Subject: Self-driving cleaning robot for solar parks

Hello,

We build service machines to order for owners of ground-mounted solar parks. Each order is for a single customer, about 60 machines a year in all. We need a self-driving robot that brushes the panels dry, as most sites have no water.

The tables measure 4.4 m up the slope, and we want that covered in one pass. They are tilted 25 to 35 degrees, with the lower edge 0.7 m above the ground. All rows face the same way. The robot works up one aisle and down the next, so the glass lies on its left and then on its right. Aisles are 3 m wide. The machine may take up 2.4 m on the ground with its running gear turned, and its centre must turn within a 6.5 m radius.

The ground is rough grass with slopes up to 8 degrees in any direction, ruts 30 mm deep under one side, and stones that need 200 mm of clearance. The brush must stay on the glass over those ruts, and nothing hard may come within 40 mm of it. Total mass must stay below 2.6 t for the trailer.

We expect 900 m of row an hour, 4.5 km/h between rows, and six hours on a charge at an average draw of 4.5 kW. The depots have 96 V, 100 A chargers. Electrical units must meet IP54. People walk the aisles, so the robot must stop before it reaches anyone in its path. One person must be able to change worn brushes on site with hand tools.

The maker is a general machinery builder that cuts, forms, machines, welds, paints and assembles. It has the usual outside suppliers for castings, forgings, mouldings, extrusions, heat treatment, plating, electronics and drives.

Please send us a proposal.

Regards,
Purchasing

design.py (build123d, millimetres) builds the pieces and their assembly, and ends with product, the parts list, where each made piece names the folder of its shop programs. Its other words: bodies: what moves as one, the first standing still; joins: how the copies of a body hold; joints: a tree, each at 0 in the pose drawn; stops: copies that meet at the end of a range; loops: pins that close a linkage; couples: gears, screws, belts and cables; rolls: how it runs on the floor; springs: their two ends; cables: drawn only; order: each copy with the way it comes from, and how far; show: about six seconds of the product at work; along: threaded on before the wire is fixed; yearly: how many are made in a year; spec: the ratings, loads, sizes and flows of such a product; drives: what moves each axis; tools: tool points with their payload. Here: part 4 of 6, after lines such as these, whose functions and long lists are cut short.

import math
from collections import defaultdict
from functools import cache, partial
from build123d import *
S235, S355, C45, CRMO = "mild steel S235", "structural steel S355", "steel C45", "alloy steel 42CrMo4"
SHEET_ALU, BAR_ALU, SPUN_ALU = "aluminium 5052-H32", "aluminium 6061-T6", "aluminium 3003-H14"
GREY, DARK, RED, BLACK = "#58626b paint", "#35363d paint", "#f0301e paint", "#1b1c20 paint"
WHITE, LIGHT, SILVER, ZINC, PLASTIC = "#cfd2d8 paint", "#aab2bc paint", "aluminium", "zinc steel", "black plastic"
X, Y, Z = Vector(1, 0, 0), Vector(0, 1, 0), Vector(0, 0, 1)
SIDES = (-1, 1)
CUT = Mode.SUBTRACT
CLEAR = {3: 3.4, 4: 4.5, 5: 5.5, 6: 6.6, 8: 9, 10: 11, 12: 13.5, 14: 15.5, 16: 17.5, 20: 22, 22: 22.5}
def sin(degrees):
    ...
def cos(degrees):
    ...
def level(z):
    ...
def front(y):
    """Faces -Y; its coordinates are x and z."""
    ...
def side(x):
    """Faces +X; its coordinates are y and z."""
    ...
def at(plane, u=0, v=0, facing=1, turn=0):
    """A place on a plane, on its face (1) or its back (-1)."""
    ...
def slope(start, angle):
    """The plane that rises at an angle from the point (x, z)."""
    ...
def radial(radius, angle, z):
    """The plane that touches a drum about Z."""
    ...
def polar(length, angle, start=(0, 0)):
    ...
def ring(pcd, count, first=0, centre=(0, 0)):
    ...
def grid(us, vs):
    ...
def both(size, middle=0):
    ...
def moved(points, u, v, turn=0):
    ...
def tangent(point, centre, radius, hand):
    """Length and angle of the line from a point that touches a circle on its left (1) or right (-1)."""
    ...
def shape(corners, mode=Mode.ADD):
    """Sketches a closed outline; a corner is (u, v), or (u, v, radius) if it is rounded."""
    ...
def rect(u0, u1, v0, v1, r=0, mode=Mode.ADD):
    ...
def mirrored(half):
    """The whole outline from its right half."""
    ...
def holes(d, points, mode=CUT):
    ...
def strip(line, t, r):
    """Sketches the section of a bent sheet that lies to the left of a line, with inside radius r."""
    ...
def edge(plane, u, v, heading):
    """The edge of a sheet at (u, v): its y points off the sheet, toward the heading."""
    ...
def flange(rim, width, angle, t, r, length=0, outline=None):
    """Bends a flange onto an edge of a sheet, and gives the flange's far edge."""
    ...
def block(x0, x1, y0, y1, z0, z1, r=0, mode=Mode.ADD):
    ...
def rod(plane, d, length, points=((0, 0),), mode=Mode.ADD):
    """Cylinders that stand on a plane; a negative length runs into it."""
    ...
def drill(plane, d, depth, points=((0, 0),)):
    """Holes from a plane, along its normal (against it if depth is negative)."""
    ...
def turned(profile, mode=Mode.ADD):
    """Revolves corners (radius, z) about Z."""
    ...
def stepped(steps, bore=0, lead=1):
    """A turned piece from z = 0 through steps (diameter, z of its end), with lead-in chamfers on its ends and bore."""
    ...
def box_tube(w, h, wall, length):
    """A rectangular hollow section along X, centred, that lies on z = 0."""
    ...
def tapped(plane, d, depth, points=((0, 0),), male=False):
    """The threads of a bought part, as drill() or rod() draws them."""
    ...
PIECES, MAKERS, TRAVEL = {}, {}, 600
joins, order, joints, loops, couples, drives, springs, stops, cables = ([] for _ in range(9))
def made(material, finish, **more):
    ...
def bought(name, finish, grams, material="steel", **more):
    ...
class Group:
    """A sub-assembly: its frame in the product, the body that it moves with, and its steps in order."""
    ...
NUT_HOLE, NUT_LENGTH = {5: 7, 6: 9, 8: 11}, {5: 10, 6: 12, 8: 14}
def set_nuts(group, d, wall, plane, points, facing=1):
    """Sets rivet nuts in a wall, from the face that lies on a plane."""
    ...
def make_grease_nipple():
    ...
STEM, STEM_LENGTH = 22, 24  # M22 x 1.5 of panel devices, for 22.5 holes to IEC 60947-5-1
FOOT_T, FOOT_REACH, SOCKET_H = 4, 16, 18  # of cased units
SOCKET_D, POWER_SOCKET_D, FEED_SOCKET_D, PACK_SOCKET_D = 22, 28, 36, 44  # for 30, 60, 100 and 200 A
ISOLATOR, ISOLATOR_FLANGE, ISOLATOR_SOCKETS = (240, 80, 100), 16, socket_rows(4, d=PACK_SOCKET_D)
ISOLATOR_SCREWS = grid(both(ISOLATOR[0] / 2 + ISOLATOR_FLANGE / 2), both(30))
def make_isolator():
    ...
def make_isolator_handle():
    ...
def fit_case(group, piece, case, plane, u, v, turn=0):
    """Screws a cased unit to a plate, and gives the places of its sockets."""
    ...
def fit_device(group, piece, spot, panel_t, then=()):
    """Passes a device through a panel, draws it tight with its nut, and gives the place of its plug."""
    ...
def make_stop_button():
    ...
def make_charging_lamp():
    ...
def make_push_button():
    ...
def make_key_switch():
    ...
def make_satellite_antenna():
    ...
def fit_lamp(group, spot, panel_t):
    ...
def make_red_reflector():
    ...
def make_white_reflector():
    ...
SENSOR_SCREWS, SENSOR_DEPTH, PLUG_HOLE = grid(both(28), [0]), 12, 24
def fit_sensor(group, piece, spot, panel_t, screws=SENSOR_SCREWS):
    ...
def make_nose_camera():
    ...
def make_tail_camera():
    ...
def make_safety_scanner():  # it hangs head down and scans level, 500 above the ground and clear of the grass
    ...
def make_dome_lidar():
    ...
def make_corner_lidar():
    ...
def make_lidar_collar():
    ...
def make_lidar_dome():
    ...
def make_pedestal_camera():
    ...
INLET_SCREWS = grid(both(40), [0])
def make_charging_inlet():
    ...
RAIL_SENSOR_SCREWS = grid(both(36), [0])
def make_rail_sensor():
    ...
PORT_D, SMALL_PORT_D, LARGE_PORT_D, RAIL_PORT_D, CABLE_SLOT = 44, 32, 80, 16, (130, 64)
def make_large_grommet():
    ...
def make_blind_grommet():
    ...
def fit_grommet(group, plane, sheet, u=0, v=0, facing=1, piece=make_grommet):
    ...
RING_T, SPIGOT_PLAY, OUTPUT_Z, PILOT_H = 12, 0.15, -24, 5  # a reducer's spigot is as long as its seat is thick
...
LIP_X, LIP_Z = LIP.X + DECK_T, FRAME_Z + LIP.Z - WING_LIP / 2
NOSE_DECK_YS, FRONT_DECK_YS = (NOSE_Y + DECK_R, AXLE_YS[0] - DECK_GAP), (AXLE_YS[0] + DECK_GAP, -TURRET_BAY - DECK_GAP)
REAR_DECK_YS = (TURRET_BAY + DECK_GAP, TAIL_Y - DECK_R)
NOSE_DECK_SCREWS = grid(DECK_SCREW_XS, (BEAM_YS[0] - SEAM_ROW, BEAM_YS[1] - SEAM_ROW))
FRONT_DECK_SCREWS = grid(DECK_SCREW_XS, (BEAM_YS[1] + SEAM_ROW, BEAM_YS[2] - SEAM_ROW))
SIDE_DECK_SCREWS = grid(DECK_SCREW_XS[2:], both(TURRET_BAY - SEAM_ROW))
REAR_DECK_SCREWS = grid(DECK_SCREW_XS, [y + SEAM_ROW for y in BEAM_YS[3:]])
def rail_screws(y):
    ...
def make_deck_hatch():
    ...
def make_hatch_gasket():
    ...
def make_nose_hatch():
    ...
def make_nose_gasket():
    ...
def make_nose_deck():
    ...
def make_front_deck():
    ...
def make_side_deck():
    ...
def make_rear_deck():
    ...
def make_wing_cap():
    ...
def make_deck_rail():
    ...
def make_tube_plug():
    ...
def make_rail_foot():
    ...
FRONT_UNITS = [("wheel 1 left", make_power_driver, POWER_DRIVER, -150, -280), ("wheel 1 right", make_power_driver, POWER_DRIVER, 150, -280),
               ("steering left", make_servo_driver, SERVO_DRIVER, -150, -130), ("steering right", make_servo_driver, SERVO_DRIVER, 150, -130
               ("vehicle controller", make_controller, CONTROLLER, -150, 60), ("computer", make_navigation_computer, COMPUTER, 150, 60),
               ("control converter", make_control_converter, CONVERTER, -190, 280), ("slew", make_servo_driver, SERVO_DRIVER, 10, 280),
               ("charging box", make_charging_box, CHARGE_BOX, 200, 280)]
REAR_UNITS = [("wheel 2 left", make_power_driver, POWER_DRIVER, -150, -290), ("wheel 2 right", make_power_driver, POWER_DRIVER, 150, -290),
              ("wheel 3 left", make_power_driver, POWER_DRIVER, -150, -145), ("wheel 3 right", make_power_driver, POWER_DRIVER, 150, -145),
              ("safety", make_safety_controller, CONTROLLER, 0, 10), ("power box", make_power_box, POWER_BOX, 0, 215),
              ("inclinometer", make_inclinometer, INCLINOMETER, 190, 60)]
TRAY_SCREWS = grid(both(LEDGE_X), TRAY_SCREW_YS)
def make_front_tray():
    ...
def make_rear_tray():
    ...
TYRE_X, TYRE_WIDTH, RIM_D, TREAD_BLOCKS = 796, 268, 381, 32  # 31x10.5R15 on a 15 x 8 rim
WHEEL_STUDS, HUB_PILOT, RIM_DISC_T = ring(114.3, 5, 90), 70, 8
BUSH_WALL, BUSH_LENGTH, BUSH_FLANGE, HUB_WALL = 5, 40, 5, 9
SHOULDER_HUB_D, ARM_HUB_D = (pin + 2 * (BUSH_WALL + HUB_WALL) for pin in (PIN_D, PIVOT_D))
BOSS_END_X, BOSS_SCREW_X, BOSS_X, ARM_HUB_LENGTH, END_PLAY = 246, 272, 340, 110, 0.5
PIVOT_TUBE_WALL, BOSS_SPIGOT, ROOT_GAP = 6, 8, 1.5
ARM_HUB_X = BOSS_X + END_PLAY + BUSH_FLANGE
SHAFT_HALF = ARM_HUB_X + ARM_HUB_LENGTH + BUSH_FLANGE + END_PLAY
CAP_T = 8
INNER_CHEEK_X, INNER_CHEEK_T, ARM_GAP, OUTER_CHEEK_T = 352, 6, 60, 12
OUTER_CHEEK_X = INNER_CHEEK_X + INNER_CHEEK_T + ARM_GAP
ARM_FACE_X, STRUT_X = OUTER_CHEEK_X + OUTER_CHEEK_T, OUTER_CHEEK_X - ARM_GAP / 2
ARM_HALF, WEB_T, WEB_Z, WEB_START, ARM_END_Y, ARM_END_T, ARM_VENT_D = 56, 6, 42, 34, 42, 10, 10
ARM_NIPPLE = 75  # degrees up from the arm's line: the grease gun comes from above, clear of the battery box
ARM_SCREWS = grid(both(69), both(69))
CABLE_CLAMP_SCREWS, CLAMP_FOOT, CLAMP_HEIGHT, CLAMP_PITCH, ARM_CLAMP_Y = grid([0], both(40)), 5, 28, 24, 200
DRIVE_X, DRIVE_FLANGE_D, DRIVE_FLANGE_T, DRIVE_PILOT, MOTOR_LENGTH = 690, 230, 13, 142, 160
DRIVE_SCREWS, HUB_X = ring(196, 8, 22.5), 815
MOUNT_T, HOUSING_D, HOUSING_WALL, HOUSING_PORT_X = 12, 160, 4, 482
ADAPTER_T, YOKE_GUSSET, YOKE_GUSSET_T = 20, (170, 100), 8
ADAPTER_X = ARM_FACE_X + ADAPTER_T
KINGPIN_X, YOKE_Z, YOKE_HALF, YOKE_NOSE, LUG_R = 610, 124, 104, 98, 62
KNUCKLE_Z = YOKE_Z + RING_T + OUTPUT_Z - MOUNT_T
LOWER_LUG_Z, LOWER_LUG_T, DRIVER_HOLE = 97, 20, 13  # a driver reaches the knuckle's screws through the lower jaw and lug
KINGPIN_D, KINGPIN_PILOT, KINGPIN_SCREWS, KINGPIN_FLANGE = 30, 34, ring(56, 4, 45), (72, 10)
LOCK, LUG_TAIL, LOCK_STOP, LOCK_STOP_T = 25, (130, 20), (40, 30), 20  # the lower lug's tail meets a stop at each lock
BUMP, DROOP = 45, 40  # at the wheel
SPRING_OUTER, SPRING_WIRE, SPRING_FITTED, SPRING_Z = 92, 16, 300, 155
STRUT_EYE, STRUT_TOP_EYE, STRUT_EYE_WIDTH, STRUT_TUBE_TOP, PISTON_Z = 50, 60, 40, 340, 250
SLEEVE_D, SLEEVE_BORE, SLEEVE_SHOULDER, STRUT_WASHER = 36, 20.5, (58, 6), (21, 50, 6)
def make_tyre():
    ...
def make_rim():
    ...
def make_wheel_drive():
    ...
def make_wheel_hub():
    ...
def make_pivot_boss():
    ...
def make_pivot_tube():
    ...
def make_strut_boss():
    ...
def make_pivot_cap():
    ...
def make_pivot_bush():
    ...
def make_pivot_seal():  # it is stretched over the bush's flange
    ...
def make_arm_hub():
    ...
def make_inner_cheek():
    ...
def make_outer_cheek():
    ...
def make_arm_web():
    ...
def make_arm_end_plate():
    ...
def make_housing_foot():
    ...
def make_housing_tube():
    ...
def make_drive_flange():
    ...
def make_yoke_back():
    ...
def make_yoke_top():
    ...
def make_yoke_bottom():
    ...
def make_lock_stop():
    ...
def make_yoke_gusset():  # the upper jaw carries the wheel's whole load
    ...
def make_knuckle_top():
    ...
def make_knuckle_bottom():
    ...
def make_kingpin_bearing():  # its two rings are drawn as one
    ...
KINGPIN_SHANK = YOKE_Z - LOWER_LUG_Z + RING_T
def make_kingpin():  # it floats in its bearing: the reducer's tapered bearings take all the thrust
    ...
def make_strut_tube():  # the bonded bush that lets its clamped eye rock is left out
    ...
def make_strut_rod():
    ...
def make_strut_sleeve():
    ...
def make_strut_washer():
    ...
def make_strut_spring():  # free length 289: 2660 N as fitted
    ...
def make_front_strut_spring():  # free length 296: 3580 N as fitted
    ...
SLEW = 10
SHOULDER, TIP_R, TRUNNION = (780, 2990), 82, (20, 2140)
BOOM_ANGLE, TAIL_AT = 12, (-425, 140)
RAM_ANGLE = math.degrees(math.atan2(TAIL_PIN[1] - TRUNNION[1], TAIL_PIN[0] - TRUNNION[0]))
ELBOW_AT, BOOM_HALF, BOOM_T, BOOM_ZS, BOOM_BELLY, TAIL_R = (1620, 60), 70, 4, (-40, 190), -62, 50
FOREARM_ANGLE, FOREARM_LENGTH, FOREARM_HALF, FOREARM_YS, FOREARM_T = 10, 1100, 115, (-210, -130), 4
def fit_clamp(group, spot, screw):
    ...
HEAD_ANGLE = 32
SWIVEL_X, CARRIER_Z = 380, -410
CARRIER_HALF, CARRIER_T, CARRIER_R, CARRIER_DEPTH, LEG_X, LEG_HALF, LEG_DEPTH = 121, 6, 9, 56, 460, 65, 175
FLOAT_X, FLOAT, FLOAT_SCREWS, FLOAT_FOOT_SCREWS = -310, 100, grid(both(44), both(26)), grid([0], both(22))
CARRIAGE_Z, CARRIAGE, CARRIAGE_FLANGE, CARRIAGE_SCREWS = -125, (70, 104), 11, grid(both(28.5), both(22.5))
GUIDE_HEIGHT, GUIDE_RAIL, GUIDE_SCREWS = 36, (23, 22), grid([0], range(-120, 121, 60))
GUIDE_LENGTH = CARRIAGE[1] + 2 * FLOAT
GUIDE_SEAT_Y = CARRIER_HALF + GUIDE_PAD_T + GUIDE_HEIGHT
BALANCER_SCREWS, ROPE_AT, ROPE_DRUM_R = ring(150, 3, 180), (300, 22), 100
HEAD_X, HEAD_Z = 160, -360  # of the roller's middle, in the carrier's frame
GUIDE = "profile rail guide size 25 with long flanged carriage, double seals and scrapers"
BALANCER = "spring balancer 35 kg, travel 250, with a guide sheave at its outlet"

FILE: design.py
@bought(GUIDE, "#e4e6ea paint", 800)
def make_guide_carriage():
    (width, length), (rail_width, rail_height) = CARRIAGE, GUIDE_RAIL
    with BuildPart() as carriage:
        block(*both(width / 2), -39, 39, 0, CARRIAGE_FLANGE, 2)
        block(-23, 23, *both(length / 2), 0, GUIDE_HEIGHT - 5.5)
        block(*both(rail_width / 2 + 0.05), *both(length / 2), GUIDE_HEIGHT - rail_height - 0.05, GUIDE_HEIGHT, mode=CUT)
        drill(level(0), CLEAR[6], CARRIAGE_FLANGE, CARRIAGE_SCREWS)
    return carriage.part


@bought(GUIDE, "steel", 980, threads=tapped(level(GUIDE_HEIGHT), 6, -12, GUIDE_SCREWS))
def make_guide_rail():
    with BuildPart() as rail:
        block(*both(GUIDE_RAIL[0] / 2), *both(GUIDE_LENGTH / 2), GUIDE_HEIGHT - GUIDE_RAIL[1], GUIDE_HEIGHT)
        drill(level(GUIDE_HEIGHT), 6, -12, GUIDE_SCREWS)
    return rail.part


@bought(BALANCER, "#e8344a paint", 4500, "aluminium", threads=tapped(level(0), 8, 16, BALANCER_SCREWS))
def make_balancer_housing():
    with BuildPart() as housing:
        turned([(0, 0), (112, 0), (125, 14), (125, 46), (116, 50), (116, 60), (125, 64), (125, 78), (0, 78)])
        drill(level(0), 8, 16, BALANCER_SCREWS)
    return housing.part


@bought(BALANCER, DARK, 3000)
def make_balancer_drum():
    with BuildPart() as spring_case:
        turned([(0, 78), (110, 78), (110, 112), (122, 114), (122, 122), (116, 124), (116, 172, 16), (0, 172)])
    return spring_case.part


@bought(BALANCER, DARK, 350, "aluminium")
def make_balancer_outlet():  # the rope leaves the drum on its tangent, and the sheave turns it down; drum and rope inside are left out
    rope = ROPE_AT[0] - LEG_X, ROPE_AT[1]
    length, angle = tangent(rope, (0, 0), ROPE_DRUM_R, 1)
    along = Plane((*rope, 0), (cos(angle), sin(angle), 0), Z)
    with BuildPart() as nose:
        block(-16, 0.8 * length, -16, 16, 0, 46, 6)
        block(-4, 44, -5, 5, 0, 46, mode=CUT)
        rod(front(5), 36, 10, [(20, 26)])
    with BuildPart() as outlet:
        add(along.location * nose.part)
        add(make_balancer_housing(), mode=CUT)
    return outlet.part


@bought("eye bolt M6", ZINC, 25, threads=tapped(level(0), 6, -8, male=True))
def make_rope_eye():
    with BuildPart() as eye:
        rod(level(0), 6, -8)
        rod(level(0), 16, 6)
        with Locations(at(front(0), 0, 17)):
            Torus(11, 3)
    return eye.part


# ================================================================ brush head
# The head's frame lies on the middle of the roller's axis.

BRUSH_D, MODULE_LENGTH, MODULES, MODULE_CORE, TUFT_ROWS = 200, 275, 8, 86, 6
# A module is two half shells, screwed together through the core, so that each is changed with the roller in place
MODULE_GAP, MODULE_SEAT, MODULE_SCREW_ZS = 1, 39, both(MODULE_LENGTH / TUFT_ROWS, MODULE_LENGTH / 2)
CORE_D, CORE_WALL, CORE_START = 60, 3, 18
CORE_LENGTH = MODULES * MODULE_LENGTH
JOURNAL_D, PLUG_LENGTH, COLLAR_T, SHOULDER_T, STUB = 30, 50, 6, 5.5, 100
KEY, KEY_DEPTH, KEY_IN = (36, 8, 7), 4, 20  # DIN 6885 for a 30 shaft; its middle lies KEY_IN from the stub's end
JOURNAL_LENGTH = PLUG_LENGTH + COLLAR_T + SHOULDER_T + STUB
MIDDLE_BEARING, HANGER_T, HANGER_ZS, HANGER_SCREW_ZS = (55, 13), 16, (-40, 56), (0, 24)  # bearing 6006
HANGER_X, HANGER_ACCESS_D, STRIP_SCREWS, STRIP_T = MIDDLE_BEARING[1] / 2 - HANGER_T, 16, grid([0], both(64)), 5
BEARING_SEAT, PLUG_PRESS = MIDDLE_BEARING[0] - 0.02, 0.08  # the plugs are knurled
RAIL_Y, RAIL, RAIL_WALL, RAIL_TOP, RAIL_HALF = 125, (40, 80), 4, 60, 2230
RAIL_IN, RAIL_OUT = both(RAIL[0] / 2, RAIL_Y)
END_X, END_PLATE_T, END_R, END_FLANGE, END_SCREWS = 2240, 6, 9, 66, grid((2180, 2212), (2, 38))
END_OUT = END_X + END_PLATE_T
BEARING_BOLTS, BEARING_FOOT = grid(both(58.5), [0]), 13  # UCFL206: 148 x 80, holes of 16 for M14
BELT_CENTRES, PULLEY_D, PULLEY_WIDTH, BELT_T, BELT_WIDTH = 180, 65, 38, 3, 30  # HTD 8M, 26 teeth
PULLEY_X = CORE_START + CORE_LENGTH + COLLAR_T + SHOULDER_T + STUB - KEY_IN
GEARMOTOR_SCREWS, GEARMOTOR_PILOT, GEARMOTOR_LENGTH = ring(100, 4, 45), 80, 380
MOTOR_PLATE, MOTOR_PLATE_T, MOTOR_CLAMPS, MOTOR_WINDOW = (164, 130), 10, grid(both(68), both(40)), 116
BELT_TAKE_UP = (-10, 3)  # the motor slides down to slip the belt on, and up to tension it
JACK_BAR, JACK_Z, JACK_BAR_SCREWS, JACK_SCREWS, JACK_LENGTH = (130, 20, 12), 85, grid(both(52), [0]), both(32), 45
MOTOR_X = END_X - MOTOR_PLATE_T
GUARD_HALF, GUARD_ZS, GUARD_DEPTH, GUARD_T, GUARD_SCREWS = 82, (-42, 236), 92, 1.5, grid(both(102), (90, 200))
TIP_SENSOR, RAIL_PORT_X = (4 - RAIL_Y, 28), 2060
BRIDGE_TOP, BRIDGE_T, BRIDGE_HALF = 108, 8, 22
FLOAT_BRIDGE_X, ROPE_BRIDGE_X = FLOAT_X - HEAD_X, ROPE_AT[0] - HEAD_X
BRIDGE_XS = (-1290, FLOAT_BRIDGE_X, ROPE_BRIDGE_X, 690, 1900)
FOOT_XS, HEAD_FOOT_T, FOOT_STOCK, FOOT_HALF, FOOT_SEAT = both(LEG_X, -HEAD_X), 10, 1, 65, (28, 6)  # the seat's width and corner
FOOT_SCREW_XS, FOOT_HOLE, GUIDE_Z = both(52), 8, CARRIAGE_Z - HEAD_Z  # wide holes let each foot settle to its guide
FOOT_TOP = GUIDE_Z + GUIDE_LENGTH / 2
CLIP_XS, TIP_CLIP_X, CLIP_HOLE, CLIP_HEIGHT = (-1200, -980, 800, 1200), 1650, 6.5, 24
SENSOR_ARM_XS, SENSOR_ARM_T, SENSOR_Y, ARM_SCREW_XS = (-1400, 1400), 6, 270, both(14)
HOOD_T, HOOD_SHORT, HOOD_LONG, HOOD_SCREW_Z, HOOD_GAP = 1.5, 1000, 1160, 45, 3
HOOD_XS = (-HOOD_SHORT - HOOD_LONG / 2, -HOOD_SHORT / 2, HOOD_SHORT / 2, HOOD_SHORT + HOOD_LONG / 2)
HOOD_SCREW_XS = (-440, 0, 440)
MOTOR_COVER_XS, MOTOR_COVER_TOP, MOTOR_COVER_NOSE, MOTOR_COVER_T = (-2228, -1760, -1490), 250, 122, 2
MOTOR_COVER_SCREW_XS = (-2140, -1840, -1530)
GEARMOTOR = "brushless motor 96 V 1.5 kW, 4.8 Nm at 3000 rpm and 3500 rpm at most, with planetary gearbox 10:1 and Hall sensors, IP65"
FLANGE_BEARING, BALL_BEARING = "flange bearing UCFL206", "sealed ball bearing 6006-2RS"


RAIL_TOP_XS = [*BRIDGE_XS, *MOTOR_COVER_SCREW_XS, *[x + step for x in FOOT_XS for step in FOOT_SCREW_XS],
               *[x + step for x in SENSOR_ARM_XS for step in ARM_SCREW_XS]]
HOOD_SCREWS = [(x + step, HOOD_SCREW_Z) for x in HOOD_XS for step in HOOD_SCREW_XS]
RAIL_END_SCREWS = [(hand * x, z) for hand in SIDES for x, z in END_SCREWS]


def clip_xs(hand):
    return [*CLIP_XS, TIP_CLIP_X] if hand < 0 else CLIP_XS


@bought("push-in cable holder for a 6.5 mm hole and bundles to 24 mm", PLASTIC, 4, "PA6")
def make_cable_holder():
    with BuildPart() as holder:
        rod(level(0), CLIP_HOLE, -8)
        rod(level(0), 14, CLIP_HEIGHT - 13)
        rod(side(-5), 30, 10, [(0, CLIP_HEIGHT)])
        drill(side(-7), 24, 14, [(0, CLIP_HEIGHT)])
    return holder.part


def head_rail(hand):
    """A rail with its top on z = RAIL[1]; the hanger's screws pass through its outer wall and bear on the inner."""
    drop, outer = RAIL[1] - RAIL_TOP, front(hand * RAIL[0] / 2)
    box_tube(*RAIL, RAIL_WALL, 2 * RAIL_HALF)
    drill(level(RAIL[1]), NUT_HOLE[6], -RAIL_WALL, grid(RAIL_TOP_XS, [0]))
    drill(level(RAIL[1]), CLIP_HOLE, -RAIL_WALL, grid(clip_xs(hand), [0]))
    for d, points in ((NUT_HOLE[5], HOOD_SCREWS), (NUT_HOLE[6], RAIL_END_SCREWS), (HANGER_ACCESS_D, grid([0], HANGER_SCREW_ZS))):
        drill(outer, d, hand * RAIL_WALL, moved(points, 0, drop))
    drill(outer, CLEAR[8], hand * RAIL[0], moved(grid([0], HANGER_SCREW_ZS), 0, drop))


@made(BAR_ALU, SILVER)
def make_near_head_rail():
    with BuildPart() as tube:
        head_rail(-1)
        drill(level(RAIL[1]), RAIL_PORT_D, -RAIL_WALL, [(RAIL_PORT_X, 0)])
    return tube.part


@made(BAR_ALU, SILVER)
def make_far_head_rail():
    with BuildPart() as tube:
        head_rail(1)
    return tube.part


@made(SHEET_ALU, SILVER)
def make_head_bridge():
    with BuildPart() as bridge:
        with BuildSketch(Plane.YZ):
            half = [(RAIL_OUT - 2, RAIL_TOP), (RAIL_IN - 9, RAIL_TOP), (54, BRIDGE_TOP)]
            strip(mirrored(half)[::-1], BRIDGE_T, 1.5 * BRIDGE_T)
        extrude(amount=BRIDGE_HALF, both=True)
        drill(level(RAIL_TOP), CLEAR[6], BRIDGE_T, grid([0], both(RAIL_Y)))
        drill(level(BRIDGE_TOP), 6, BRIDGE_T, FLOAT_FOOT_SCREWS)
    return bridge.part


def head_foot_blank():
    """The foot as bent, with stock on its sole and on its rail's seat."""
    t, r, sole, face = HEAD_FOOT_T, 2 * HEAD_FOOT_T, RAIL_TOP - FOOT_STOCK, GUIDE_SEAT_Y - FOOT_STOCK
    upright = mirrored([(FOOT_HALF, 0), (FOOT_HALF, FOOT_TOP - sole - t - r, 45)])
    with BuildPart() as foot:
        block(*both(FOOT_HALF), RAIL_IN, face - r, sole, sole + t)
        flange(edge(level(sole), 0, face - r, 90), 2 * FOOT_HALF, 90, t, r, outline=upright)
        with BuildSketch(front(face)):
            with Locations(*grid(both(36), [GUIDE_Z])):
                SlotOverall(220, 32, rotation=90)
        extrude(amount=-t, mode=CUT)
        drill(front(face), CLEAR[6], -t, moved(GUIDE_SCREWS, 0, GUIDE_Z))
        drill(level(sole), FOOT_HOLE, t, grid(FOOT_SCREW_XS, [RAIL_Y]))
    return foot.part


FOOT_SEAT_Z = GUIDE_Z - GUIDE_LENGTH / 2 - 4


@made(SHEET_ALU, SILVER)
def make_head_foot():
    width, corner = FOOT_SEAT
    with BuildPart() as foot:
        add(head_foot_blank())
        block(*both(FOOT_HALF), RAIL_IN, GUIDE_SEAT_Y + HEAD_FOOT_T, RAIL_TOP - FOOT_STOCK, RAIL_TOP, mode=CUT)
        with BuildSketch(front(GUIDE_SEAT_Y)):
            rect(*both(width / 2), FOOT_SEAT_Z, FOOT_TOP + width, corner)
        extrude(amount=HEAD_FOOT_T, mode=CUT)
    return foot.part


def end_plate(high, crown=()):
    """An end of the head's frame; its inner face lies on z = 0, and its flanges point to -Z and reach up to high."""
    t, half, low = END_PLATE_T, RAIL_OUT - END_R, RAIL_TOP - RAIL[1]
    with BuildSketch() as web:
        shape(mirrored([(80, low - 22, 10), (half, low), (half, high), *crown]))
        holes(44, [(0, 0)])
        holes(CLEAR[14], BEARING_BOLTS)
    extrude(web.sketch, t)
    for hand in SIDES:
        flange(edge(Plane.XY, hand * half, (low + high) / 2, 90 - 90 * hand), high - low, -90, t, END_R, END_FLANGE)
        drill(side(hand * RAIL_OUT), CLEAR[6], hand * t, [(z, x - END_X) for x, z in END_SCREWS])


@made(SHEET_ALU, SILVER)
def make_drive_end():  # flanged to its top against the belt's pull
    down, up = BELT_TAKE_UP
    with BuildPart() as plate:
        end_plate(MOTOR_COVER_TOP)
        with BuildSketch():
            for width, points in ((MOTOR_WINDOW, [(0, 0)]), (CLEAR[8], MOTOR_CLAMPS)):
                with Locations(*moved(points, 0, BELT_CENTRES + (down + up) / 2)):
                    SlotCenterToCenter(up - down, width, rotation=90)
        extrude(amount=END_PLATE_T, mode=CUT)
        drill(level(0), 5, END_PLATE_T, GUARD_SCREWS)
        drill(level(0), CLEAR[6], END_PLATE_T, moved(JACK_BAR_SCREWS, 0, JACK_Z))
    return plate.part


@made(SHEET_ALU, SILVER)
def make_motor_plate():
    with BuildPart() as plate:
        with BuildSketch():
            RectangleRounded(*MOTOR_PLATE, 8)
            holes(GEARMOTOR_PILOT, [(0, 0)])
            holes(CLEAR[8], GEARMOTOR_SCREWS)
            holes(8, MOTOR_CLAMPS)
        extrude(amount=MOTOR_PLATE_T)
    return plate.part


@made(BAR_ALU, SILVER)
def make_jack_bar():  # its two set screws push the motor plate up and tension the belt
    length, height, t = JACK_BAR
    with BuildPart() as bar:
        block(*both(length / 2), *both(height / 2), 0, t)
        drill(level(0), 6, t, JACK_BAR_SCREWS)
        drill(front(height / 2), 6, height, grid(JACK_SCREWS, [t / 2]))
    return bar.part


@made(SHEET_ALU, SILVER)
def make_idle_end():
    with BuildPart() as plate:
        end_plate(RAIL_TOP, [(RAIL_OUT - END_R - 20, BRIDGE_TOP, 20)])
        drill(level(0), CLEAR[STEM], END_PLATE_T, [TIP_SENSOR])
    return plate.part


@made(SHEET_ALU, SILVER)
def make_belt_guard():
    t, (z0, z1) = GUARD_T, GUARD_ZS
    face, middle = level(GUARD_DEPTH), (z0 + z1) / 2
    with BuildPart() as guard:
        block(*both(GUARD_HALF), z0, z1, GUARD_DEPTH, GUARD_DEPTH + t)
        for hand in SIDES:
            rim = flange(edge(face, hand * GUARD_HALF, middle, 90 - 90 * hand), z1 - z0 - 1, -90, t, t, GUARD_DEPTH - 3 * t)
            flange(rim, z1 - z0 - 1, 90, t, t, 26)
            flange(edge(face, 0, middle + hand * (z1 - z0) / 2, 90 * hand), 2 * GUARD_HALF - 1, -90, t, t, GUARD_DEPTH - t - 1)
        drill(level(0), CLEAR[5], t, GUARD_SCREWS)
    return guard.part


MOTOR_COVER_LINE = list(zip(MOTOR_COVER_XS, (MOTOR_COVER_TOP, MOTOR_COVER_TOP, MOTOR_COVER_NOSE)))
MOTOR_COVER_HALF = RAIL_IN + 2


@made(SHEET_ALU, GREY)
def make_motor_cover():
    with BuildPart() as top:
        with BuildSketch(Plane.XZ):
            strip(MOTOR_COVER_LINE, MOTOR_COVER_T, MOTOR_COVER_T)
        extrude(amount=MOTOR_COVER_HALF - 1, both=True)
    return top.part


def motor_cover_side():
    t, (back, knee, nose) = MOTOR_COVER_T, MOTOR_COVER_LINE
    inside, low = front(t - MOTOR_COVER_HALF), RAIL_TOP + 2 * t
    with BuildSketch(inside) as wall:
        shape([back, (*knee, t), nose, (nose[0], low), (back[0], low)])
    extrude(wall.sketch, t)
    flange(edge(inside, (back[0] + nose[0]) / 2, low, 270), nose[0] - back[0], 90, t, t, 28)
    drill(level(RAIL_TOP), CLEAR[6], t, grid(MOTOR_COVER_SCREW_XS, [-RAIL_Y]))


@made(SHEET_ALU, GREY)
def make_near_cover_side():
    with BuildPart() as wall:
        motor_cover_side()
    return wall.part


@made(SHEET_ALU, GREY)
def make_far_cover_side():
    with BuildPart() as wall:
        motor_cover_side()
        mirror(about=Plane.XZ, mode=Mode.REPLACE)
    return wall.part


def hood(length):
    with BuildPart() as sheet:
        with BuildSketch(Plane.YZ):
            strip([(RAIL_OUT, RAIL_TOP - 3), (RAIL_OUT, 30), (RAIL_OUT + 40, -5), (RAIL_OUT + 40, -30)], HOOD_T, 2)
        extrude(amount=(length - HOOD_GAP) / 2, both=True)
        drill(front(RAIL_OUT), CLEAR[5], -HOOD_T, grid(HOOD_SCREW_XS, [HOOD_SCREW_Z]))
    return sheet.part


@made(SHEET_ALU, WHITE)
def make_long_hood():
    return hood(HOOD_LONG)


@made(SHEET_ALU, WHITE)
def make_short_hood():
    return hood(HOOD_SHORT)


@made(SHEET_ALU, RED, folder="long_hood")
def make_long_red_hood():
    return make_long_hood()


@made(SHEET_ALU, RED, folder="short_hood")
def make_short_red_hood():
    return make_short_hood()


@made(SHEET_ALU, SILVER)
def make_sensor_arm():
    with BuildPart() as plate:
        with BuildSketch():
            shape(mirrored([(28, RAIL_IN + 3, 5), (22, SENSOR_Y + 24, 18)]))
            holes(CLEAR[6], grid(ARM_SCREW_XS, [RAIL_Y]))
            holes(CLEAR[STEM], [(0, SENSOR_Y)])
        extrude(amount=SENSOR_ARM_T)
    return plate.part


@made(BAR_ALU, SILVER)
def make_middle_hanger():
    with BuildPart() as plate:
        with BuildSketch():
            rect(*both(RAIL_IN), *HANGER_ZS)
            holes(MIDDLE_BEARING[0] - 6, [(0, 0)])
        extrude(amount=HANGER_T)
        drill(level(HANGER_T), BEARING_SEAT, -MIDDLE_BEARING[1])
        for hand in SIDES:
            drill(side(hand * RAIL_IN), 8, -hand * 24, grid(HANGER_SCREW_ZS, [HANGER_T - MIDDLE_BEARING[1] / 2]))
        drill(front(HANGER_ZS[0]), 5, -14, [(y, HANGER_T / 2) for _, y in STRIP_SCREWS])
    return plate.part


@bought("lath brush 150 x 28, nylon bristles 55 long", PLASTIC, 90, "PA6")
def make_lath_brush():  # sweeps the strip that the roller's halves leave at the hanger
    with BuildPart() as lath:
        block(-14, 14, -75, 75, 0, STRIP_T, 4)
        block(-13, 13, -50, 50, STRIP_T, BRUSH_D / 2 + HANGER_ZS[0], 6)
        drill(level(0), CLEAR[5], STRIP_T, STRIP_SCREWS)
    return lath.part


def bearing_ring(inside, outside):
    with BuildPart() as race:
        rod(level(-MIDDLE_BEARING[1] / 2), outside, MIDDLE_BEARING[1])
        drill(level(-MIDDLE_BEARING[1] / 2), inside, MIDDLE_BEARING[1])
    return race.part


@bought(BALL_BEARING, "steel", 70)
def make_bearing_outer():
    return bearing_ring(42.1, MIDDLE_BEARING[0])


@bought(BALL_BEARING, "steel", 45)
def make_bearing_inner():
    return bearing_ring(JOURNAL_D, 42)


@bought(FLANGE_BEARING, DARK, 600, "cast iron")
def make_bearing_flange():
    with BuildPart() as housing:
        with BuildSketch():
            shape([(-95, 0, 15.5), (0, -44, 40), (95, 0, 15.5), (0, 44, 40)])
            holes(16, BEARING_BOLTS)
        extrude(amount=BEARING_FOOT)
        rod(level(0), 76, 28)
        drill(level(0), 44.1, 28)
        drill(level(8), 56.1, 16)
    return housing.part


INSERT_SCREW = radial(22, 90, 34)


@bought(FLANGE_BEARING, "steel", 300, threads=tapped(INSERT_SCREW, 6, -7))
def make_bearing_insert():
    with BuildPart() as insert:
        rod(level(1), 44, 39)
        rod(level(8.05), 56, 15.9)
        drill(level(0), JOURNAL_D, 40)
        drill(INSERT_SCREW, 6, -10)
    return insert.part


@made(BAR_ALU, SILVER)
def make_roller_core():
    with BuildPart() as tube:
        rod(level(0), CORE_D, CORE_LENGTH)
        drill(level(0), CORE_D - 2 * CORE_WALL, CORE_LENGTH)
        drill(side(-CORE_D / 2), CLEAR[6], CORE_D, grid([0], [k * MODULE_LENGTH + z for k in range(MODULES) for z in MODULE_SCREW_ZS]))
    return tube.part


def plug_steps(length):
    return [(CORE_D - 2 * CORE_WALL + PLUG_PRESS, length), (CORE_D, length + COLLAR_T), (41, length + COLLAR_T + SHOULDER_T)]


def key_outline():
    SlotOverall(KEY[0], KEY[1])


@made(C45, ZINC)
def make_roller_journal():
    with BuildPart() as journal:
        stepped([*plug_steps(PLUG_LENGTH), (JOURNAL_D, JOURNAL_LENGTH)])
        with BuildSketch(radial(JOURNAL_D / 2, 0, JOURNAL_LENGTH - KEY_IN)):
            key_outline()
        extrude(amount=-KEY_DEPTH, mode=CUT)
    return journal.part


SOCKET_PLUG = STUB - MIDDLE_BEARING[1] - COLLAR_T - SHOULDER_T + 2.5
KEYWAY_TO = JOURNAL_D / 2 + 3.3


@made(C45, ZINC)
def make_roller_socket():
    with BuildPart() as socket:
        stepped(plug_steps(SOCKET_PLUG), JOURNAL_D + 0.02)
        block(0, KEYWAY_TO, *both(KEY[1] / 2), 0, STUB, mode=CUT)
    return socket.part


@bought("parallel key DIN 6885 A 8x7x36", "steel", 15)
def make_parallel_key():
    with BuildPart() as key:
        with BuildSketch():
            key_outline()
        extrude(amount=KEY[2])
    return key.part


@bought("half shell of a split roller brush 200 x 275, nylon bristles on a polypropylene body 86/60 with a brass insert M6", PLASTIC, 484, "PA6",
        threads=tapped(side(CORE_D / 2), 6, (MODULE_CORE - CORE_D) / 2, [(0, MODULE_SCREW_ZS[1])]))
def make_brush_module():  # its bristles are drawn as solid rows
    pitch = MODULE_LENGTH / TUFT_ROWS
    tufts = [corner for k in range(TUFT_ROWS) for corner in (
        (BRUSH_D / 2 - 22, k * pitch + 1), (BRUSH_D / 2, k * pitch + 7), (BRUSH_D / 2, (k + 1) * pitch - 7), (BRUSH_D / 2 - 22, (k + 1) * pitch - 1))]
    with BuildPart() as shell:
        turned([(CORE_D / 2, 0), (MODULE_CORE / 2, 0), *tufts, (MODULE_CORE / 2, MODULE_LENGTH), (CORE_D / 2, MODULE_LENGTH)])
        block(-BRUSH_D, MODULE_GAP / 2, *both(BRUSH_D), 0, MODULE_LENGTH, mode=CUT)
        drill(side(0), CLEAR[6], MODULE_SEAT, [(0, MODULE_SCREW_ZS[0])])
        drill(side(MODULE_SEAT), 14, BRUSH_D, [(0, MODULE_SCREW_ZS[0])])
        drill(side(0), 6, MODULE_CORE / 2, [(0, MODULE_SCREW_ZS[1])])
    return shell.part


PULLEY_SCREW = radial(PULLEY_D / 2, 0, 0)


@bought("timing pulley HTD 26-8M-30, bore 30 with keyway", "steel", 650, threads=tapped(PULLEY_SCREW, 6, -14))
def make_pulley():
    with BuildPart() as pulley:
        rod(level(-PULLEY_WIDTH / 2), PULLEY_D + 6, PULLEY_WIDTH)
        turned([(PULLEY_D / 2, -16), (PULLEY_D, -16), (PULLEY_D, 16), (PULLEY_D / 2, 16)], CUT)
        drill(level(-PULLEY_WIDTH / 2), JOURNAL_D, PULLEY_WIDTH)
        block(0, KEYWAY_TO, *both(KEY[1] / 2), *both(PULLEY_WIDTH / 2), mode=CUT)
        drill(PULLEY_SCREW, 6, -16)
    return pulley.part


@bought("high-power timing belt HTD 568-8M-30", "black rubber", 100, "rubber")
def make_timing_belt():  # its teeth and the pulleys' are left out
    with BuildPart() as belt:
        with BuildSketch():
            with Locations((0, BELT_CENTRES / 2)):
                SlotCenterToCenter(BELT_CENTRES, PULLEY_D + 2 * BELT_T, rotation=90)
                SlotCenterToCenter(BELT_CENTRES, PULLEY_D, rotation=90, mode=CUT)
        extrude(amount=BELT_WIDTH / 2, both=True)
    return belt.part


@bought(GEARMOTOR, BLACK, 11000, "aluminium", threads=tapped(level(0), 8, -18, GEARMOTOR_SCREWS))
def make_brush_motor():
    with BuildPart() as motor:
        rod(level(0), GEARMOTOR_PILOT - 0.3, 4)
        rod(level(0), 120, -140)
        block(-55, 55, -55, 55, -GEARMOTOR_LENGTH, -140, 16)
        rod(level(-GEARMOTOR_LENGTH), POWER_SOCKET_D, -16)
        drill(level(4), JOURNAL_D + 0.1, -70)
        drill(level(0), 8, -18, GEARMOTOR_SCREWS)
    return motor.part


@bought(GEARMOTOR, "steel", 900)
def make_brush_motor_shaft():
    with BuildPart() as shaft:
        rod(level(-65), JOURNAL_D, 65 + PULLEY_X - MOTOR_X + KEY_IN)
        with BuildSketch(radial(JOURNAL_D / 2 - KEY_DEPTH, 0, PULLEY_X - MOTOR_X)):
            key_outline()
        extrude(amount=KEY[2])
    return shaft.part


# ================================================================ how it goes together

HOME = Location()
TURRET = Rot(0, 0, SLEW)
BOOM = TURRET * slope(SHOULDER, BOOM_ANGLE).location
ELBOW = moved([ELBOW_AT], *SHOULDER, BOOM_ANGLE)[0]
FOREARM = TURRET * slope(ELBOW, FOREARM_ANGLE).location
WRIST = TURRET * slope(polar(FOREARM_LENGTH, FOREARM_ANGLE - 90, ELBOW), HEAD_ANGLE).location
CARRIER = WRIST * Pos(SWIVEL_X, 0, CARRIER_Z)
HEAD = CARRIER * Pos(HEAD_X, 0, HEAD_Z)
RAM = slope(TRUNNION, RAM_ANGLE - 90).location
HANDS = {-1: "left", 1: "right"}
plugs = {}  # where each cable ends: the plug faces its +Z
tyres = []


def outward(hand, x, t=0):
    """The place of a side plate of thickness t whose outer face lies at hand * x."""
    return at(side(x - t if hand > 0 else -x))


def flanking(hand, y, t=0):
    """The place of a cheek of thickness t whose outer face lies at hand * y."""
    return at(front(y if hand > 0 else t - y))


def weld_hull():
    hull = Group("hull", HOME, "chassis")
    sides = [hull.put(make_hull_side, outward(-1, HULL_HALF, HULL_T))]
    sills = [hull.put(make_sill, Pos(-SILL_X, MID_Y, HULL_Z), X, weld=sides)]
    bulkheads = [hull.put(make_bulkhead, at(front(y + BULKHEAD_T / 2)), X, weld=sides + sills) for y in both(TURRET_BAY)]
    sills.append(hull.put(make_sill, Pos(SILL_X, MID_Y, HULL_Z), X, weld=bulkheads))
    bulkheads += [hull.put(make_axle_bulkhead, at(front(y + BULKHEAD_T / 2)), X, weld=sides) for y in AXLE_YS]
    sides.append(hull.put(make_hull_side, outward(1, HULL_HALF, HULL_T), X, weld=bulkheads + sills[1:]))
    tubes = {}
    for hand, plate in zip(SIDES, sides):
        for y in TRAY_YS:
            hull.put(make_ledge, Pos(hand * LEDGE_X, y, TRAY_Z - LEDGE[1]), Z, weld=[plate])
        for y in PIVOT_YS:
            inner = Plane((hand * BOSS_END_X, y, AXLE_Z), -Z, X * hand)
            boss = hull.put(make_pivot_boss, inner.location, weld=[plate])
            if hand < 0:
                tubes[y] = hull.put(make_pivot_tube, at(side(0), y, AXLE_Z), travel=2 * BOSS_SPIGOT, then=[Z * -TRAVEL])
            joins.append([tubes[y], boss, "weld"])
        for y in AXLE_YS:
            hull.put(make_strut_boss, at(side(hand * HULL_IN), y, AXLE_Z + STRUT_LENGTH, hand), weld=[plate])
    beams = {y: hull.put(make_axle_beam if y in AXLE_YS else make_cross_beam, Pos(0, y, BEAM_Z), weld=sides) for y in BEAM_YS}
    for y, (hand, plate) in grid(AXLE_YS, list(zip(SIDES, sides))):
        hull.put(make_eye_brace, Plane((hand * HULL_HALF, y, BEAM_Z), X * hand, Y * -hand).location, X * hand, weld=[plate, beams[y]])
        hull.put(make_eye_boss, Pos(hand * EYE_X, y, BEAM_Z), weld=[beams[y]])
    turret_seat = hull.put(make_turret_seat, Pos(0, 0, FRAME_Z), weld=[*sides, *[beams[y] for y in both(TURRET_BAY)]])
    nose = Group("nose", HOME, "chassis")
    panel = nose.put(make_nose_panel, PANEL_SPOT)
    nose.put(make_nose_recess, at(front(NOSE_Y + PANEL_T), 0, sum(WINDOW_ZS) / 2), Y, weld=[panel])
    hull.mount(nose, -Y)
    joins.extend([panel, plate, "weld"] for plate in sides)
    tail = hull.put(make_tail_panel, END_FOR_END * PANEL_SPOT, weld=sides)
    boxes, frames = [], []
    for hand, plate in zip(SIDES, sides):
        box = hull.put(make_battery_box, Pos(hand * BOX_MID, 0), X * hand, weld=[plate])
        roof = hull.put(make_box_roof, Pos(hand * BOX_MID, 0, BOX_ZS[1]), X * hand, weld=[plate, box])
        boxes.append(box)
        frames.append(hull.put(make_door_frame, outward(hand, BOX_X + DOOR_FRAME_T, DOOR_FRAME_T), X * hand, weld=[box, roof]))
        hull.put(make_fender_skirt, outward(hand, DECK_HALF, SKIRT_T), X * hand, weld=[panel, box, beams[BEAM_YS[0]], beams[BEAM_YS[1]]])
    deck_screws = NOSE_DECK_SCREWS + FRONT_DECK_SCREWS + REAR_DECK_SCREWS + SIDE_DECK_SCREWS + [(-x, y) for x, y in SIDE_DECK_SCREWS]
    for y, beam in beams.items():
        set_nuts(hull, 6, beam, level(FRAME_Z), [p for p in deck_screws if abs(p[1] - y) == SEAM_ROW])
    set_nuts(hull, 6, bulkheads[0], Plane(CLEAT), CLEAT_SCREWS)
    for hand, frame in zip(SIDES, frames):
        set_nuts(hull, 6, frame, side(hand * (BOX_X + DOOR_FRAME_T)), DOOR_SCREWS, hand)
    for (y, z), (hand, plate) in grid(HULL_PORTS, list(zip(SIDES, sides))):
        fit_grommet(hull, side(hand * HULL_HALF), plate, y, z, hand)
    for hand, plate, box in zip(SIDES, sides, boxes):
        fit_grommet(hull, side(hand * HULL_HALF), plate, BATTERY_PORT_Y, BATTERY_PORT_Z, hand, make_large_grommet)
        for y in AXLE_YS:
            fit_grommet(hull, side(hand * HULL_IN), plate, y, AXLE_Z, -hand, make_blind_grommet)
        for x in both(LATCH_X, hand * BOX_MID):
            fit_grommet(hull, front(BOX_YS[0]), box, x, LATCH_Z, piece=make_slot_plug)
    return hull, panel, tail, turret_seat

def fit_nose(robot, panel, tail):
    face = front(NOSE_Y)
    plugs["nose camera"] = fit_sensor(robot, make_nose_camera, at(face, *NOSE_CAMERA), PANEL_T)
    plugs["nose scanner"] = fit_sensor(robot, make_safety_scanner, at(face, *NOSE_SCANNER), PANEL_T)
    plugs["charging inlet"] = fit_sensor(robot, make_charging_inlet, at(face, *INLET, turn=90), PANEL_T, INLET_SCREWS)
    plugs["charging lamp"] = fit_device(robot, make_charging_lamp, at(face, *CHARGING_LAMP), PANEL_T)
    plugs["key switch"] = fit_device(robot, make_key_switch, at(face, *KEY_SWITCH), PANEL_T)
    fan = at(Plane(PANEL_SPOT * CHIN_PLANE.location), 0, FAN_V, -1)
    robot.put(make_hull_fan, fan, travel=100)
    robot.fasten("Button screw M5x16", Plane(fan).offset(-PANEL_T), FAN_SCREWS, -1)
    robot.fasten("Lock nut M5", Plane(fan).offset(FAN_T), FAN_SCREWS, then=(Y * 100, Z * -TRAVEL))
    plugs["fan"] = fan * Pos(0, 0, 60)
    for end, sheet, filter_xs in ((HOME, panel, NOSE_FILTER_XS), (END_FOR_END, tail, TAIL_FILTER_XS)):
        chin = Plane(end * PANEL_SPOT * CHIN_PLANE.offset(PANEL_T).location)
        for x in filter_xs:
            robot.put(make_filter_mat, at(chin.offset(-PANEL_T), x, FAN_V, -1), travel=100, glue=[sheet])
        robot.put(make_red_reflector, at(chin, 0, CHIN - 30), glue=[sheet])
        for hand in SIDES:
            robot.put(make_white_reflector, end * at(face, hand * 742, 912, turn=90), glue=[sheet])
            robot.put(make_red_reflector, at(chin, hand * 410, 80, turn=90), glue=[sheet])
            robot.put(make_white_reflector, at(chin, hand * 305, CHIN - 30), glue=[sheet])
    for hand in SIDES:
        plugs[f"skirt stop {HANDS[hand]}"] = fit_device(robot, make_stop_button, at(side(hand * DECK_HALF), *SKIRT_STOP, hand), SKIRT_T)
    back = front(TAIL_Y)
    for hand, point in zip(SIDES, TAIL_STOPS):
        plugs[f"tail stop {HANDS[hand]}"] = fit_device(robot, make_stop_button, at(back, *point, -1), PANEL_T)
    plugs["tail camera"] = fit_sensor(robot, make_tail_camera, at(back, *TAIL_CAMERA, -1), PANEL_T)
    plugs["tail scanner"] = fit_sensor(robot, make_safety_scanner, at(back, *TAIL_SCANNER, -1), PANEL_T)
    plugs["reset"] = fit_device(robot, make_push_button, at(back, -TAIL_RESET[0], TAIL_RESET[1], -1), PANEL_T, (Y * -150, Z * TRAVEL))
    spot = at(back, 0, ISOLATOR_Z, -1)
    set_nuts(robot, 5, tail, Plane(spot), ISOLATOR_SCREWS)
    robot.unit(spot, [(make_isolator, None), (make_isolator_handle, None)])
    robot.fasten("Screw M5x16", Plane(spot).offset(FOOT_T), ISOLATOR_SCREWS)
    plugs["isolator"] = [at(Plane(spot).offset(-ISOLATOR[2] - SOCKET_H), -u, v, -1) for u, v, _ in ISOLATOR_SOCKETS]


def weld_arm(name, frame, body, up):
    arm = Group(f"{name} arm", frame, body)
    outer = arm.put(make_outer_cheek, at(side(OUTER_CHEEK_X)))
    hub_spot = at(side(ARM_HUB_X), ARM_LENGTH, turn=up * ARM_NIPPLE)
    hub = arm.put(make_arm_hub, hub_spot, -X, weld=[outer])
    webs = [arm.put(make_arm_web, Pos(STRUT_X, 0, z), -X, weld=[outer, hub]) for z in (WEB_Z, -WEB_Z - WEB_T)]
    end = arm.put(make_arm_end_plate, at(front(ARM_END_Y + ARM_END_T), STRUT_X), -X, weld=[outer, *webs])
    arm.put(make_inner_cheek, at(side(INNER_CHEEK_X)), -X, weld=[hub, *webs, end])
    for hand in SIDES:
        x = ARM_HUB_X + ARM_HUB_LENGTH / 2 + hand * (ARM_HUB_LENGTH / 2 - BUSH_LENGTH)
        bush = arm.put(make_pivot_bush, spot := at(side(x), ARM_LENGTH, 0, hand), press=[hub])
        arm.put(make_pivot_seal, spot * Pos(0, 0, BUSH_LENGTH), press=[bush])
    fit_clamp(arm, at(side(ARM_FACE_X), ARM_CLAMP_Y), "Screw M6x16")
    arm.put(make_grease_nipple, hub_spot * radial(ARM_HUB_D / 2, 0, ARM_HUB_LENGTH / 2).location)
    return arm


def fit_steering(station, name):
    """Yoke, knuckle and steering drive of a front wheel."""
    yoke, joint = Group(f"{name} yoke", station.frame, station.body), f"steering {name.split()[-1]}"
    back = yoke.put(make_yoke_back, at(side(ARM_FACE_X)))
    jaw = yoke.put(make_yoke_top, Pos(KINGPIN_X, 0, YOKE_Z), X, weld=[back])
    for hand in SIDES:
        yoke.put(make_yoke_gusset, flanking(hand, YOKE_HALF - 2, YOKE_GUSSET_T) * Pos(ADAPTER_X, YOKE_Z), Y * hand, weld=[back, jaw])
    jaw = yoke.put(make_yoke_bottom, Pos(KINGPIN_X, 0, -YOKE_Z) * Rot(180, 0, 0), X, weld=[back])
    blocks = [yoke.put(make_lock_stop, Pos(KINGPIN_X, 0, -YOKE_Z) * Rot(0, 0, hand * LOCK)
                       * Pos(LOCK_STOP[0] / 2 - LUG_TAIL[0], -hand * (LUG_TAIL[1] + LOCK_STOP[1] / 2)), X, weld=[jaw]) for hand in SIDES]
    station.mount(yoke, X)
    station.fasten("Screw M16x30", side(OUTER_CHEEK_X), ARM_SCREWS, -1)
    knuckle = Group(f"{name} knuckle", station.frame, f"{name} knuckle")
    plate = knuckle.put(make_drive_flange, at(side(DRIVE_X - MOUNT_T)))
    knuckle.put(make_knuckle_top, Pos(KINGPIN_X, 0, KNUCKLE_Z), -X, weld=[plate])
    low_lug = knuckle.put(make_knuckle_bottom, Pos(KINGPIN_X, 0, -LOWER_LUG_Z) * Rot(180, 0, 0), -X, weld=[plate])
    knuckle.put(make_kingpin_bearing, Pos(KINGPIN_X, 0, -LOWER_LUG_Z - LOWER_LUG_T), -Z, travel=60, press=[low_lug])
    station.mount(knuckle, X)
    pin = at(level(-LOWER_LUG_Z), KINGPIN_X, 0, -1)
    station.put(make_kingpin, pin)
    station.fasten("Screw M8x22", Plane(pin).offset(KINGPIN_SHANK + KINGPIN_FLANGE[1]), KINGPIN_SCREWS)
    plugs[f"{joint} motor"] = fit_gear(station, STEER, Pos(KINGPIN_X, 0, YOKE_Z + RING_T), joint, knuckle.body, [-LOCK, LOCK], Z, 180)
    station.fasten("Screw M10x30", level(KNUCKLE_Z), moved(STEER.output_screws, KINGPIN_X, 0), -1, knuckle.body)
    stops.extend({"joint": joint, "at": hand * LOCK, "between": [low_lug, stop]} for hand, stop in zip(SIDES, blocks))
    return knuckle.body


def fit_station(robot, axle, hand):
    y, way, name = AXLE_YS[axle], ARM_WAYS[axle], f"wheel {axle + 1} {HANDS[hand]}"
    along_arm = Plane((0, y, AXLE_Z), X * hand, Z * hand * way).location
    station = Group(f"{name} station", Plane((0, y, AXLE_Z), X * hand, Z).location, f"{name} arm")
    station.mount(weld_arm(name, along_arm, station.body, hand * way), X)
    if axle == 0:
        holder = fit_steering(station, name)
    else:
        housing, holder = Group(f"{name} housing", along_arm, station.body), station.body
        foot = housing.put(make_housing_foot, at(side(ARM_FACE_X)))
        tube = housing.put(make_housing_tube, at(side(ADAPTER_X)), weld=[foot])
        housing.put(make_drive_flange, at(side(DRIVE_X - MOUNT_T)), weld=[tube])
        fit_grommet(housing, front(HOUSING_D / 2), tube, HOUSING_PORT_X, 0, -1)
        station.mount(housing, X)
        station.fasten("Screw M16x30", side(OUTER_CHEEK_X), ARM_SCREWS, -1)
    motor = station.unit(at(side(DRIVE_X)), [(make_wheel_drive, holder), (make_wheel_hub, name)])
    station.fasten("Screw M12x25", side(DRIVE_X + DRIVE_FLANGE_T), DRIVE_SCREWS, body=holder)
    tube, ram, spring = station.unit(Pos(STRUT_X, 0, 0), [(make_strut_tube, f"{name} damper"), (make_strut_rod, f"{name} strut"),
                                                           (make_strut_spring if axle else make_front_strut_spring, f"{name} strut")])
    station.fasten("Screw M12x80", side(INNER_CHEEK_X), facing=-1)
    eye_x = STRUT_X + STRUT_EYE_WIDTH / 2
    station.put(make_strut_sleeve, at(side(eye_x), 0, STRUT_LENGTH, -1), body="chassis", travel=100)
    robot.mount(station, X * hand, 150, then=(Z * -100, X * hand * TRAVEL))
    pivot, eye = [(PIVOT_YS[axle], AXLE_Z)], [(y, AXLE_Z + STRUT_LENGTH)]
    robot.put(make_pivot_cap, at(side(hand * SHAFT_HALF), *pivot[0], hand))
    robot.fasten("Screw M16x35", side(hand * (SHAFT_HALF + CAP_T)), pivot, hand)
    past_beam = Y * 110, Z * TRAVEL
    robot.put(make_strut_washer, at(side(hand * eye_x), *eye[0], hand), travel=100, then=past_beam)
    robot.fasten("Screw M20x80", side(hand * (eye_x + STRUT_WASHER[2])), eye, hand, then=past_beam)
    wheel = Group(name, station.frame, name)
    tyres.append([name, wheel.unit(at(side(TYRE_X)), [(make_tyre, None), (make_rim, None)])[0]])
    wheel.fasten("Nut M12", side(HUB_X + RIM_DISC_T), WHEEL_STUDS)  # wheel nuts have cone seats
    robot.steps += wheel.steps

    swing = [math.degrees(math.asin(travel / ARM_LENGTH)) for travel in (-DROOP, BUMP)]
    x = hand * STRUT_X
    robot.joint(f"{name} suspension", "chassis", station.body, (x, *pivot[0]), X * -way, swing)
    robot.joint(f"{name} strut", "chassis", f"{name} strut", (x, *eye[0]), X, [-2, 2])
    robot.joint(f"{name} damper", f"{name} strut", f"{name} damper", (x, y, AXLE_Z + PISTON_Z), Z, [-DROOP, BUMP], "slide")
    robot.joint(name, holder, name, (hand * HUB_X, y, AXLE_Z), X)
    loops.append({"between": [f"{name} damper", station.body], "at": (x, y, AXLE_Z), "axis": (1, 0, 0)})
    stops.extend({"joint": f"{name} suspension", "at": angle, "between": [tube, ram]} for angle in swing)
    springs.append({"copy": spring, "from": [f"{name} damper", (x, y, AXLE_Z + SPRING_Z)], "to": [f"{name} strut", (x, y, AXLE_Z + SPRING_Z + SPRING_FITTED)]})
    drives.append({"joint": name, "by": motor, "rated": 480, "peak": 900, "speed": 210, "brake": True})
    plugs[f"{name} motor"] = station.frame * at(side(DRIVE_X - MOTOR_LENGTH + 4), facing=-1)


def fit_power(robot):
    for y, piece, units in zip(TRAY_YS, (make_front_tray, make_rear_tray), (FRONT_UNITS, REAR_UNITS)):
        board = Group(piece.title.lower(), Pos(0, y, TRAY_Z), "chassis")
        board.put(piece, HOME)
        for name, unit, case, u, v in units:
            plugs[name] = fit_case(board, unit, case, level(TRAY_T), u, v)
        robot.mount(board, Z)
        robot.fasten("Screw M6x12", level(TRAY_Z + TRAY_T), moved(TRAY_SCREWS, 0, y))
    for hand in SIDES:
        spot = Pos(hand * (BOX_MID - TRACK_MID), BATTERY_PORT_Y, TRACK_Z) * Rot(0, 0, 90 - 90 * hand)
        floor = Plane(spot)
        for y in TRACK_YS:
            robot.put(make_roller_track, spot * Pos(0, y), X * hand)
        robot.fasten("Screw M8x16", floor.offset(-BOX_T), grid(TRACK_SCREW_XS, TRACK_YS), -1)
        robot.put(make_battery, spot, X * hand)
        robot.fasten("Screw M10x40", floor.offset(-BOX_T), grid([TRACK_STOP_X], TRACK_YS), -1)
        robot.fasten("Screw M10x25", floor.offset(TRACK_EAR_Z + BATTERY_EAR[1]), grid([TRACK_EAR_X], TRACK_YS), then=[X * hand * TRAVEL])
        plugs[f"battery {HANDS[hand]}"] = spot * BATTERY_PLUG
        door_x = BOX_X + DOOR_FRAME_T + DOOR_T
        robot.put(make_battery_door, outward(hand, door_x, DOOR_T), X * hand)
        robot.fasten("Button screw M6x16", side(hand * door_x), DOOR_SCREWS, hand)


def fit_deck_rail(deck, sheet, y):
    rail = Group(f"deck rail {y}", Pos(0, y, DECK_Z), "chassis")
    tube = rail.put(make_deck_rail, Pos(0, 0, RAIL_FOOT_T))
    for x in RAIL_FOOT_XS:
        rail.put(make_rail_foot, Pos(x, 0), -Z, weld=[tube])
    set_nuts(rail, 5, tube, level(RAIL_FOOT_T + DECK_RAIL), RADAR_SCREWS)
    for hand in SIDES:
        rail.put(make_tube_plug, at(side(hand * DECK_RAIL_HALF), 0, RAIL_FOOT_T + DECK_RAIL / 2, hand), press=[tube])
        spot = Pos(hand * RAIL_SENSOR_X, 0, RAIL_FOOT_T + DECK_RAIL) * Rot(0, 0, 90 - 90 * hand)
        rail.put(make_rail_sensor, spot)
        rail.fasten("Screw M5x16", Plane(spot).offset(FOOT_T), RAIL_SENSOR_SCREWS)
        plugs[f"radar {y} {HANDS[hand]}"] = rail.frame * spot * at(side(-30), 0, 30, -1)
    set_nuts(deck, 6, sheet, level(DECK_Z), rail_screws(y))
    deck.mount(rail, Z)
    deck.fasten("Screw M6x16", level(DECK_Z + RAIL_FOOT_T), rail_screws(y))


def fit_decks(robot):
    top, sheet_spot = level(DECK_Z), Pos(0, 0, FRAME_Z)
    nose, fore, rear = (Group(f"{name} deck", HOME, "chassis") for name in ("nose", "front", "rear"))
    nose_sheet, fore_sheet, rear_sheet = (deck.put(piece, sheet_spot) for deck, piece in ((nose, make_nose_deck), (fore, make_front_deck), (rear, make_rear_deck)))
    for x in LAMP_XS:
        plugs[f"lamp {x}"] = fit_lamp(nose, at(front(NOSE_Y - DECK_T), x, FASCIA_Z), DECK_T)
    for hand in SIDES:
        plugs[f"tail lamp {HANDS[hand]}"] = fit_lamp(rear, at(front(TAIL_Y + DECK_T), hand * TAIL_LAMP_X, FASCIA_Z, -1), DECK_T)
    for name, piece in (("pedestal", make_pedestal_camera), ("dome", make_dome_lidar)):
        plugs[name] = fit_sensor(nose, piece, at(top, *NOSE_SENSORS[name]), DECK_T)
    corner = at(top, *NOSE_SENSORS["corner"])
    nose.unit(corner, [(make_corner_lidar, None), (make_lidar_collar, None), (make_lidar_dome, None)])
    nose.fasten("Screw M6x12", Plane(corner).offset(-DECK_T), SENSOR_SCREWS, -1)
    plugs["corner"] = at(Plane(corner).offset(-14), facing=-1)
    plugs["antenna"] = fit_device(nose, make_satellite_antenna, at(top, *NOSE_SENSORS["antenna"]), DECK_T)
    set_nuts(nose, 6, nose_sheet, top, [p for place in NOSE_HATCHES for p in moved(NOSE_HATCH_SCREWS, *place)])
    for deck, sheet, y in zip((fore, rear), (fore_sheet, rear_sheet), DECK_HATCH_YS):
        set_nuts(deck, 6, sheet, top, moved(DECK_HATCH_SCREWS, 0, y))
    for deck, sheet, y in zip((fore, rear, rear), (fore_sheet, rear_sheet, rear_sheet), DECK_RAIL_YS):
        fit_deck_rail(deck, sheet, y)
        fit_grommet(deck, top, sheet, 0, y + RAIL_PORT)
    fit_grommet(rear, top, rear_sheet, *SLEW_PORT)
    for deck, sheet, y in ((fore, fore_sheet, FRONT_DECK_YS[0] + WING_CAP_T / 2), (rear, rear_sheet, REAR_DECK_YS[1] - DECK_T - WING_CAP_T / 2)):
        for hand in SIDES:
            deck.put(make_wing_cap, Pos(hand * DECK_HALF, y, FRAME_Z) * Rot(90, 90 - 90 * hand, 0), -Z, glue=[sheet])
    for deck, screws in ((nose, NOSE_DECK_SCREWS), (fore, FRONT_DECK_SCREWS), (rear, REAR_DECK_SCREWS)):
        robot.mount(deck, Z)
        robot.fasten("Button screw M6x16", top, screws)
    for x, y in grid(both(EYE_X), AXLE_YS):
        robot.put(make_lifting_eye, Pos(x, y, DECK_Z + 1))
    for end, sheet in ((HOME, nose_sheet), (END_FOR_END, rear_sheet)):
        for x, piece in zip((-335, -185, 185, 335), 2 * (make_red_reflector, make_white_reflector)):
            robot.put(piece, end * at(front(NOSE_Y - DECK_T), x + (0.5 if piece is make_white_reflector else -0.5), FASCIA_Z), glue=[sheet])
    for hand in SIDES:
        spot = Rot(0, 0, 90 - 90 * hand) * sheet_spot
        side_sheet = robot.put(make_side_deck, spot)
        robot.fasten("Button screw M6x16", Plane(spot).offset(DECK_T), SIDE_DECK_SCREWS)
        for y in REFLECTOR_YS:
            sheet = fore_sheet if y < -TURRET_BAY else rear_sheet if y > TURRET_BAY else side_sheet
            for step, piece in ((-75.5, make_white_reflector), (75.5, make_red_reflector)):
                robot.put(piece, at(side(hand * LIP_X), y + step, LIP_Z, hand), glue=[sheet])


def close_hull(robot):
    from_below = [Z * -TRAVEL]
    robot.put(make_cable_cleat, CLEAT, travel=200, then=from_below)
    robot.fasten("Screw M6x16", Plane(CLEAT).offset(CLAMP_FOOT), CLEAT_SCREWS, then=[Y * 170, *from_below])
    for gasket, hatch, screws, spots in ((make_hatch_gasket, make_deck_hatch, DECK_HATCH_SCREWS, grid([0], DECK_HATCH_YS)),
                                         (make_nose_gasket, make_nose_hatch, NOSE_HATCH_SCREWS, NOSE_HATCHES)):
        for x, y in spots:
            robot.put(gasket, Pos(x, y, DECK_Z))
            robot.put(hatch, Pos(x, y, DECK_Z + GASKET_FITTED))
            robot.fasten("Button screw M6x16", level(DECK_Z + GASKET_FITTED + DECK_HATCH_T), moved(screws, x, y))
    for y in BELLY_YS:
        robot.put(make_belly_plate, Pos(0, y, HULL_Z - BELLY_T), -Z)
        robot.fasten("Button screw M6x10", level(HULL_Z - BELLY_T), grid(both(SILL_X), [y + step for step in BELLY_SCREW_YS]), -1)
